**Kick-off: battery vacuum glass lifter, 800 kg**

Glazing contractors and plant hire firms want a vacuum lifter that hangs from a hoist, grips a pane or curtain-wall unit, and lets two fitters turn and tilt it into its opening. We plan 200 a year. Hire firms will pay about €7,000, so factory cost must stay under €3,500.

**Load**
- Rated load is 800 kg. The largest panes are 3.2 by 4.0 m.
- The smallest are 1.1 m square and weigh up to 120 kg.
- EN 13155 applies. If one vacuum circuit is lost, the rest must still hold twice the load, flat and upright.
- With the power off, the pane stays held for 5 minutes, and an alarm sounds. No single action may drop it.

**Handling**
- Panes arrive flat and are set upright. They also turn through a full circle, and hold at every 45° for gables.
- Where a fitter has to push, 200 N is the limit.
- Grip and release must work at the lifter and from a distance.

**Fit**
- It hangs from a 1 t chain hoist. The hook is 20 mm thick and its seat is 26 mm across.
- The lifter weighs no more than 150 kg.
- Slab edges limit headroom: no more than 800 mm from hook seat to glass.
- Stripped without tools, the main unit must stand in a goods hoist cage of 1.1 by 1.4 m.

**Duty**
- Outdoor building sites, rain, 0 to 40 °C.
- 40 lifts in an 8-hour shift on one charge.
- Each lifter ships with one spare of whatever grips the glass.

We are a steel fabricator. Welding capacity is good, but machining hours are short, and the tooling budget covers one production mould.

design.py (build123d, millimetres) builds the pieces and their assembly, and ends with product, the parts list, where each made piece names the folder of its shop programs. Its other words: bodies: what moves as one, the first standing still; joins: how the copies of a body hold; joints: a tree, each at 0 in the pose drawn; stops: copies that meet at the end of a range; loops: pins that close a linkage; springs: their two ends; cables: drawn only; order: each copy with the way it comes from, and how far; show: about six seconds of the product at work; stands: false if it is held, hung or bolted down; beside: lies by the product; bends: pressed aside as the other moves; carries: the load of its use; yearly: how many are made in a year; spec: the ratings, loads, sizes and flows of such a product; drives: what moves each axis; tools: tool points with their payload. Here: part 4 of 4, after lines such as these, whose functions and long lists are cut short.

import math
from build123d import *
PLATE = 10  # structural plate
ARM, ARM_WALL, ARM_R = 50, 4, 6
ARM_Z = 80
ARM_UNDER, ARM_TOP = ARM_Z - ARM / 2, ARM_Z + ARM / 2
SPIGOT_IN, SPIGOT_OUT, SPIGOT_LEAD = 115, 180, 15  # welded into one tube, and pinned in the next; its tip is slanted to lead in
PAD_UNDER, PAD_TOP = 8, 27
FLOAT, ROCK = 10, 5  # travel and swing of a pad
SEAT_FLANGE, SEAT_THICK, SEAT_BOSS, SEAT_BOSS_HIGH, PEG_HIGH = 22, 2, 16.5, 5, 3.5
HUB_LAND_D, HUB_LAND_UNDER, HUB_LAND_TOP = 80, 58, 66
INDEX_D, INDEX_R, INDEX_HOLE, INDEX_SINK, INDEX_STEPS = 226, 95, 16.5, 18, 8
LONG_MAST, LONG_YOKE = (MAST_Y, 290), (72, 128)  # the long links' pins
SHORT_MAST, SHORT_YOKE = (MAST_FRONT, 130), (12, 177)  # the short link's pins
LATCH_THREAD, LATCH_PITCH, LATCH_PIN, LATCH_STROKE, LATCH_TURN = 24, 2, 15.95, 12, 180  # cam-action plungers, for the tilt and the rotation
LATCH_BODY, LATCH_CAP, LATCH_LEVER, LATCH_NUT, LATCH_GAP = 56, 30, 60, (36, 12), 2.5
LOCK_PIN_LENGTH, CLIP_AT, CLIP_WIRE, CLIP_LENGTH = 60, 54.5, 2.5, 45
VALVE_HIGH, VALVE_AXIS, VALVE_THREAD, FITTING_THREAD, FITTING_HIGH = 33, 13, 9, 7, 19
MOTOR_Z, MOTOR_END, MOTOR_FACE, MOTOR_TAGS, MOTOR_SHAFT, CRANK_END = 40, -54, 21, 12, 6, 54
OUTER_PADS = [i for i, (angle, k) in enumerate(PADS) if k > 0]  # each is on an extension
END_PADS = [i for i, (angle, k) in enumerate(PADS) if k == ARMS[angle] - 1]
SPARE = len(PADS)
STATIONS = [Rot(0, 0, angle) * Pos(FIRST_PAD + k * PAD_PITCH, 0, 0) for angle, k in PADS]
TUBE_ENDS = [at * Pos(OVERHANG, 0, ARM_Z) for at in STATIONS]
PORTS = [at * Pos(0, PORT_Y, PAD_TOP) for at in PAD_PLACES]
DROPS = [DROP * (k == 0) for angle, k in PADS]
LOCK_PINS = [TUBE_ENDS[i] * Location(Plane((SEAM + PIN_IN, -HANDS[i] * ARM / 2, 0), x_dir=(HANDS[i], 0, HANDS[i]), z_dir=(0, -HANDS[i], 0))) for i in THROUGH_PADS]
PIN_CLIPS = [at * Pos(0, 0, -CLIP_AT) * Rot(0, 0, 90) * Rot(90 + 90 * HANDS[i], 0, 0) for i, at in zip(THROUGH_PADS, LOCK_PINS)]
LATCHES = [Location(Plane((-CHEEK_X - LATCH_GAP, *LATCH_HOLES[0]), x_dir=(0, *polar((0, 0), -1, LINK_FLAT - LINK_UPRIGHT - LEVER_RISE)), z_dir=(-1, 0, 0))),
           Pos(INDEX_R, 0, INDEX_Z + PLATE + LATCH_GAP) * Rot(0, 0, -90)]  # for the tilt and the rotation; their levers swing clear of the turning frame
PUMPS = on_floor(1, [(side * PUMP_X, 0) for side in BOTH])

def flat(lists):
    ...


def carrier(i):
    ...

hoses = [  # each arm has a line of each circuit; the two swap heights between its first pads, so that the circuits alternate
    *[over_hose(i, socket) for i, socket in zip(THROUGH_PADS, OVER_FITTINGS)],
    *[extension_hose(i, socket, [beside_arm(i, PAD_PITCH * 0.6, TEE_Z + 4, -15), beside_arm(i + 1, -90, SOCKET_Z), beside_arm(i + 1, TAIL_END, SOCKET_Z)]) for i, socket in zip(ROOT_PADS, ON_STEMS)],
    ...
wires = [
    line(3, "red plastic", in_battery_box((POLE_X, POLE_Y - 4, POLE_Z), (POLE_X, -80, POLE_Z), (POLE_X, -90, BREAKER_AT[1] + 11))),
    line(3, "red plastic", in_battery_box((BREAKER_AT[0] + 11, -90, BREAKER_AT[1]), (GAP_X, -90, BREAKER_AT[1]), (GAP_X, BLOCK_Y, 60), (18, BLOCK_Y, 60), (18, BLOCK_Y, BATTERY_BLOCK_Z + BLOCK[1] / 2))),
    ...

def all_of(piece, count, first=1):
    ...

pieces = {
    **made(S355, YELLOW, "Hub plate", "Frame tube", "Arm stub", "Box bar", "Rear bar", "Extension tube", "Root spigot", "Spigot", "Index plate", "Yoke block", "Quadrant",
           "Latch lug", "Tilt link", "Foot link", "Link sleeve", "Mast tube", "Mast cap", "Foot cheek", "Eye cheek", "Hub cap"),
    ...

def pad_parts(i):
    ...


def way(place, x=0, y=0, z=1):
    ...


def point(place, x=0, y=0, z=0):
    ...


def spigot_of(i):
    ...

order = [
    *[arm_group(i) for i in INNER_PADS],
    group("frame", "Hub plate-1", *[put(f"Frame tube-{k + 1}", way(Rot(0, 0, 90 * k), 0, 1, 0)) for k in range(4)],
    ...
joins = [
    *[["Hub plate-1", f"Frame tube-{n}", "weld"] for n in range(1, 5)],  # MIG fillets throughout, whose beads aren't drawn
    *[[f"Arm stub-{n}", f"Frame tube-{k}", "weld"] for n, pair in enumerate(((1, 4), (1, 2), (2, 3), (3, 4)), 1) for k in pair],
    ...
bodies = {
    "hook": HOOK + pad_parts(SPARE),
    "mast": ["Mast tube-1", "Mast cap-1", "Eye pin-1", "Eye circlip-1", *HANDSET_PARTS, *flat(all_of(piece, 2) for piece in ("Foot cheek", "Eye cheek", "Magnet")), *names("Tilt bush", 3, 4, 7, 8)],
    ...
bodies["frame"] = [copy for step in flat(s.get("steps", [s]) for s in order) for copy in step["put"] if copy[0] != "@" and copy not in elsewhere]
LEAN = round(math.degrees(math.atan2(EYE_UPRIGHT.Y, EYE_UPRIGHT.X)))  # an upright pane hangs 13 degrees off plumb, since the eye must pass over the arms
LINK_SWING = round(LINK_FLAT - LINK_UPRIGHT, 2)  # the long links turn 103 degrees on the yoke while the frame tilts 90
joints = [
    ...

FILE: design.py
    {"name": "long links", "type": "hinge", "on": "mast", "moves": "tilt links", "at": [0, *LONG_MAST], "axis": [1, 0, 0]},
    {"name": "short link", "type": "hinge", "on": "mast", "moves": "foot link", "at": [0, *SHORT_MAST], "axis": [1, 0, 0]},
    {"name": "tilt", "type": "hinge", "on": "tilt links", "moves": "yoke", "at": [0, *LONG_YOKE], "axis": [1, 0, 0], "range": [0, LINK_SWING],
     "after": {"tilt latch": LATCH_TURN}, "holds_by": ["Latch pin-1", "Quadrant-1"]},
    *[{"name": name, "type": "screw", "on": body, "moves": name, "at": point(at), "axis": way(at), "pitch": 360 * LATCH_STROKE / LATCH_TURN, "range": [0, LATCH_TURN],
       "holds_by": [f"Latch pin-{n}", f"Latch body-{n}"]} for n, (name, body, at) in enumerate(zip(("tilt latch", "index pin"), ("tilt links", "yoke"), LATCHES), 1)],
    {"name": "rotation", "type": "hinge", "on": "yoke", "moves": "frame", "at": [0, 0, HUB_LAND_TOP], "axis": [0, 0, 1],
     "after": {"tilt latch": LATCH_TURN, "tilt": LINK_SWING, "index pin": LATCH_TURN}, "holds_by": ["Latch pin-2", "Index plate-1"]},
    *flat([{"name": f"pin clip {n}", "type": "slide", "on": carrier(i), "moves": f"pin clip {n}", "at": point(clip), "axis": way(clip, -1, 0, 0), "range": [0, 30], "comes_out": True,
            "holds_by": [f"Pin clip-{n}", f"Lock pin-{n}"]},
           {"name": f"lock pin {n}", "type": "slide", "on": carrier(i), "moves": f"lock pin {n}", "at": point(pin), "axis": way(pin), "range": [0, LOCK_PIN_LENGTH + 5], "comes_out": True,
            "after": {f"pin clip {n}": 30}, "holds_by": [f"Pin clip-{n}", f"Lock pin-{n}"]}] for n, (i, pin, clip) in enumerate(zip(OUTER_PADS, LOCK_PINS, PIN_CLIPS), 1)),
    *[{"name": f"pump {n}", "type": "hinge", "on": "frame", "moves": f"pump {n}", "at": point(at, z=MOTOR_Z), "axis": [0, 1, 0]} for n, at in enumerate(PUMPS, 1)],
    # Before an extension comes off, its hoses are unplugged, and the couplers' sockets shut themselves.
    *[{"name": carrier(i), "type": "slide", "on": carrier(i - 1), "moves": carrier(i), "at": point(TUBE_ENDS[i - 1]), "axis": way(STATIONS[i], 1, 0, 0), "range": [0, SPIGOT_OUT + 10],
       "comes_out": True, "after": {f"pin clip {n}": 30, f"lock pin {n}": LOCK_PIN_LENGTH - ARM_WALL - 0.3}, "holds_by": [f"Lock pin-{n}", *spigot_of(i - 1)]} for n, i in enumerate(OUTER_PADS, 1)],
    *[{"name": f"pad {i + 1}", "type": "turn-slide", "on": carrier(i), "moves": f"pad {i + 1}", "at": point(at, z=ARM_Z - drop), "axis": [0, 0, 1], "about": way(at, 0, 1, 0),
       "range": {"slide": [-drop, FLOAT - drop], "turn": [-ROCK, ROCK]}, "holds_by": "load"} for i, (at, drop) in enumerate(zip(STATIONS, DROPS))],
    *[{"name": f"pad valve {n}", "type": "hinge", "on": f"pad {n}", "moves": f"pad valve {n}", "at": point(at, z=VALVE_AXIS), "axis": way(at, 0, -1, 0), "range": [0, 90],
       "holds_by": [f"Pad valve handle-{n}", f"Pad valve-{n}"]} for n, at in enumerate(PORTS[:SPARE], 1)],  # shuts off a pad that isn't on the pane
]

stops = [
    *[{"joint": "tilt", "at": at, "between": ["Foot cheek-1", "Quadrant-1"]} for at in (0, LINK_SWING)],
    *[{"joint": f"pad {n}.slide", "at": at, "between": [f"Pad bolt-{n}", f"Pad bracket-{n}"]} for n, drop in enumerate(DROPS, 1) for at in (-drop, FLOAT - drop)],
]

PAYLOAD = 800  # for the steelwork; until pull tests show more, the grip is rated at 600 kg on dry glass and 260 kg on wet
product = {
    "name": "Vacuum glass lifter",
    "yearly": 200,
    "pieces": pieces,
    "bodies": bodies,
    "joins": joins,
    "joints": joints,
    "loops": [{"between": ["foot link", "yoke"], "at": [0, *SHORT_YOKE], "axis": [1, 0, 0]}],
    "stops": stops,
    # The controller runs only the two pumps: the crane lifts the pane, and the glazier tilts and turns it by hand.
    "drives": [{"joint": f"pump {n}", "by": [f"Pump motor-{n}", f"Pump crank-{n}"], "rated": 0.1, "peak": 0.3, "speed": 18000, "brake": False} for n in (1, 2)],
    "bends": [[f"Pin clip-{n}", f"Lock pin-{n}"] for n in range(1, len(LOCK_PINS) + 1)],
    "springs": [{"copy": f"Pad spring-{i + 1}", "from": [carrier(i), point(at, z=ARM_UNDER - SEAT_THICK)], "to": [f"pad {i + 1}", point(at, z=PAD_TOP)]} for i, at in enumerate(STATIONS)],
    # Rails: 12 V from the 12 Ah battery through its 20 A breaker: 9 A running, and 17 A while one pump starts (they start in turn);
    # 5 V 50 mA from the board's regulator; 9 V 20 mA from the alarm battery.
    # The charging socket (20 A) and its two wires (2.5 mm2) join the battery box's block, behind the breaker.
    # The battery lead (2 x 2.5 mm2) runs to the valve box's block, and the trunk (2 x 2.5 + 8 x 0.25 mm2) from there to the board's J1 (30 A) and J3.
    # Pumps, 4 A each and 12 A stalled: a 7.5 A fuse each (F2, F3), Q1 and Q2, J2 (23 A a pole), pump cable 4 x 1.5 mm2. Transmitters: 5 V and two inputs with pull-ups, J3, trunk.
    # Release valves, 0.33 A a coil: Q3 pulses the vent coils and Q4 the grip coils, J3, trunk. Without current they stay as they are, gripping or released.
    # Release takes two actions: Release tells the controller, and Enable (on the pendant's far end, or the radio's third relay) alone feeds the vent coils.
    # Ready lamp: Q5, J4. Alarm lamp: Q6, J4, on either battery. Pendant: J5. Receiver: J6. Power switch: J7. Meter and gauge: J8. Alarm battery: J9.
    # Each plug has its own number of ways, but for J5 and J6, which share one pin-out.
    # While it grips, latching relay K1 bridges the power switch, so pumps and alarm stay alive; the breaker stops the pumps, and the alarm then sounds on its own battery.
    # Two vacuum circuits of six pads alternate along every arm, and opposite arms match, so that each is balanced about the centre. The pumps restart at -65 kPa.
    # The gauge shows circuit A, and the lamps watch both; a broken sensor lead or a stopped controller sounds the alarm.
    # The leads to the control panel are 150 mm longer than drawn, so that it can be lifted and unplugged
    "cables": hoses + wires,
    "order": order,
    "tools": [{"on": "Hub plate-1", "at": [0, 0, 0], "payload_kg": PAYLOAD}],
    "carries": [{"on": all_of("Pad plate", SPARE), "newtons": round(PAYLOAD * 9.81)}],
    "stands": False,
    "beside": pad_parts(SPARE),
    "show": [
        {"move": {"pump 1": 1440, "pump 2": 1440}, "seconds": 0.6, "steady": True},
        {"light": True, "seconds": 0.4},
        {"move": {"tilt latch": LATCH_TURN}, "seconds": 0.3},
        {"move": {"tilt": LINK_SWING, "swing": -LEAN}, "seconds": 1.6},
        {"move": {"tilt latch": 0}, "seconds": 0.3},
        {"move": {"index pin": LATCH_TURN}, "seconds": 0.3},
        {"move": {"rotation": 360}, "seconds": 2.8},
        {"move": {"index pin": 0}, "seconds": 0.3},
    ],
    "spec": {
        "grams": 129000 + 4400,
        "volts": 12,
        "watts": 110,
        # Flat, the rated pane and a hand at its edge put 5 kN on the tilt's latch; set 25 mm off centre, the pane puts 200 N m on the rotation's.
        "loads": [{"on": f"Latch pin-{n}", "newtons": round(newtons), "way": way(at, 1, 0, 0), "at": point(at, z=-LATCH_GAP - PLATE / 2)}
                  for n, (at, newtons) in enumerate(zip(LATCHES, (5000, 200e3 / INDEX_R)), 1)],
        "flows": [{"of": "air", "bar": -0.7, "in": point(PORTS[END_PADS[0]], z=PAD_UNDER + FITTING_THREAD + 1 - PAD_TOP), "out": point(PORTS[END_PADS[0]], z=VALVE_HIGH + 4),
                   "open": {f"pad valve {END_PADS[0] + 1}": 0}, "shut": {f"pad valve {END_PADS[0] + 1}": 90}, "bore": 4}],
    },
}
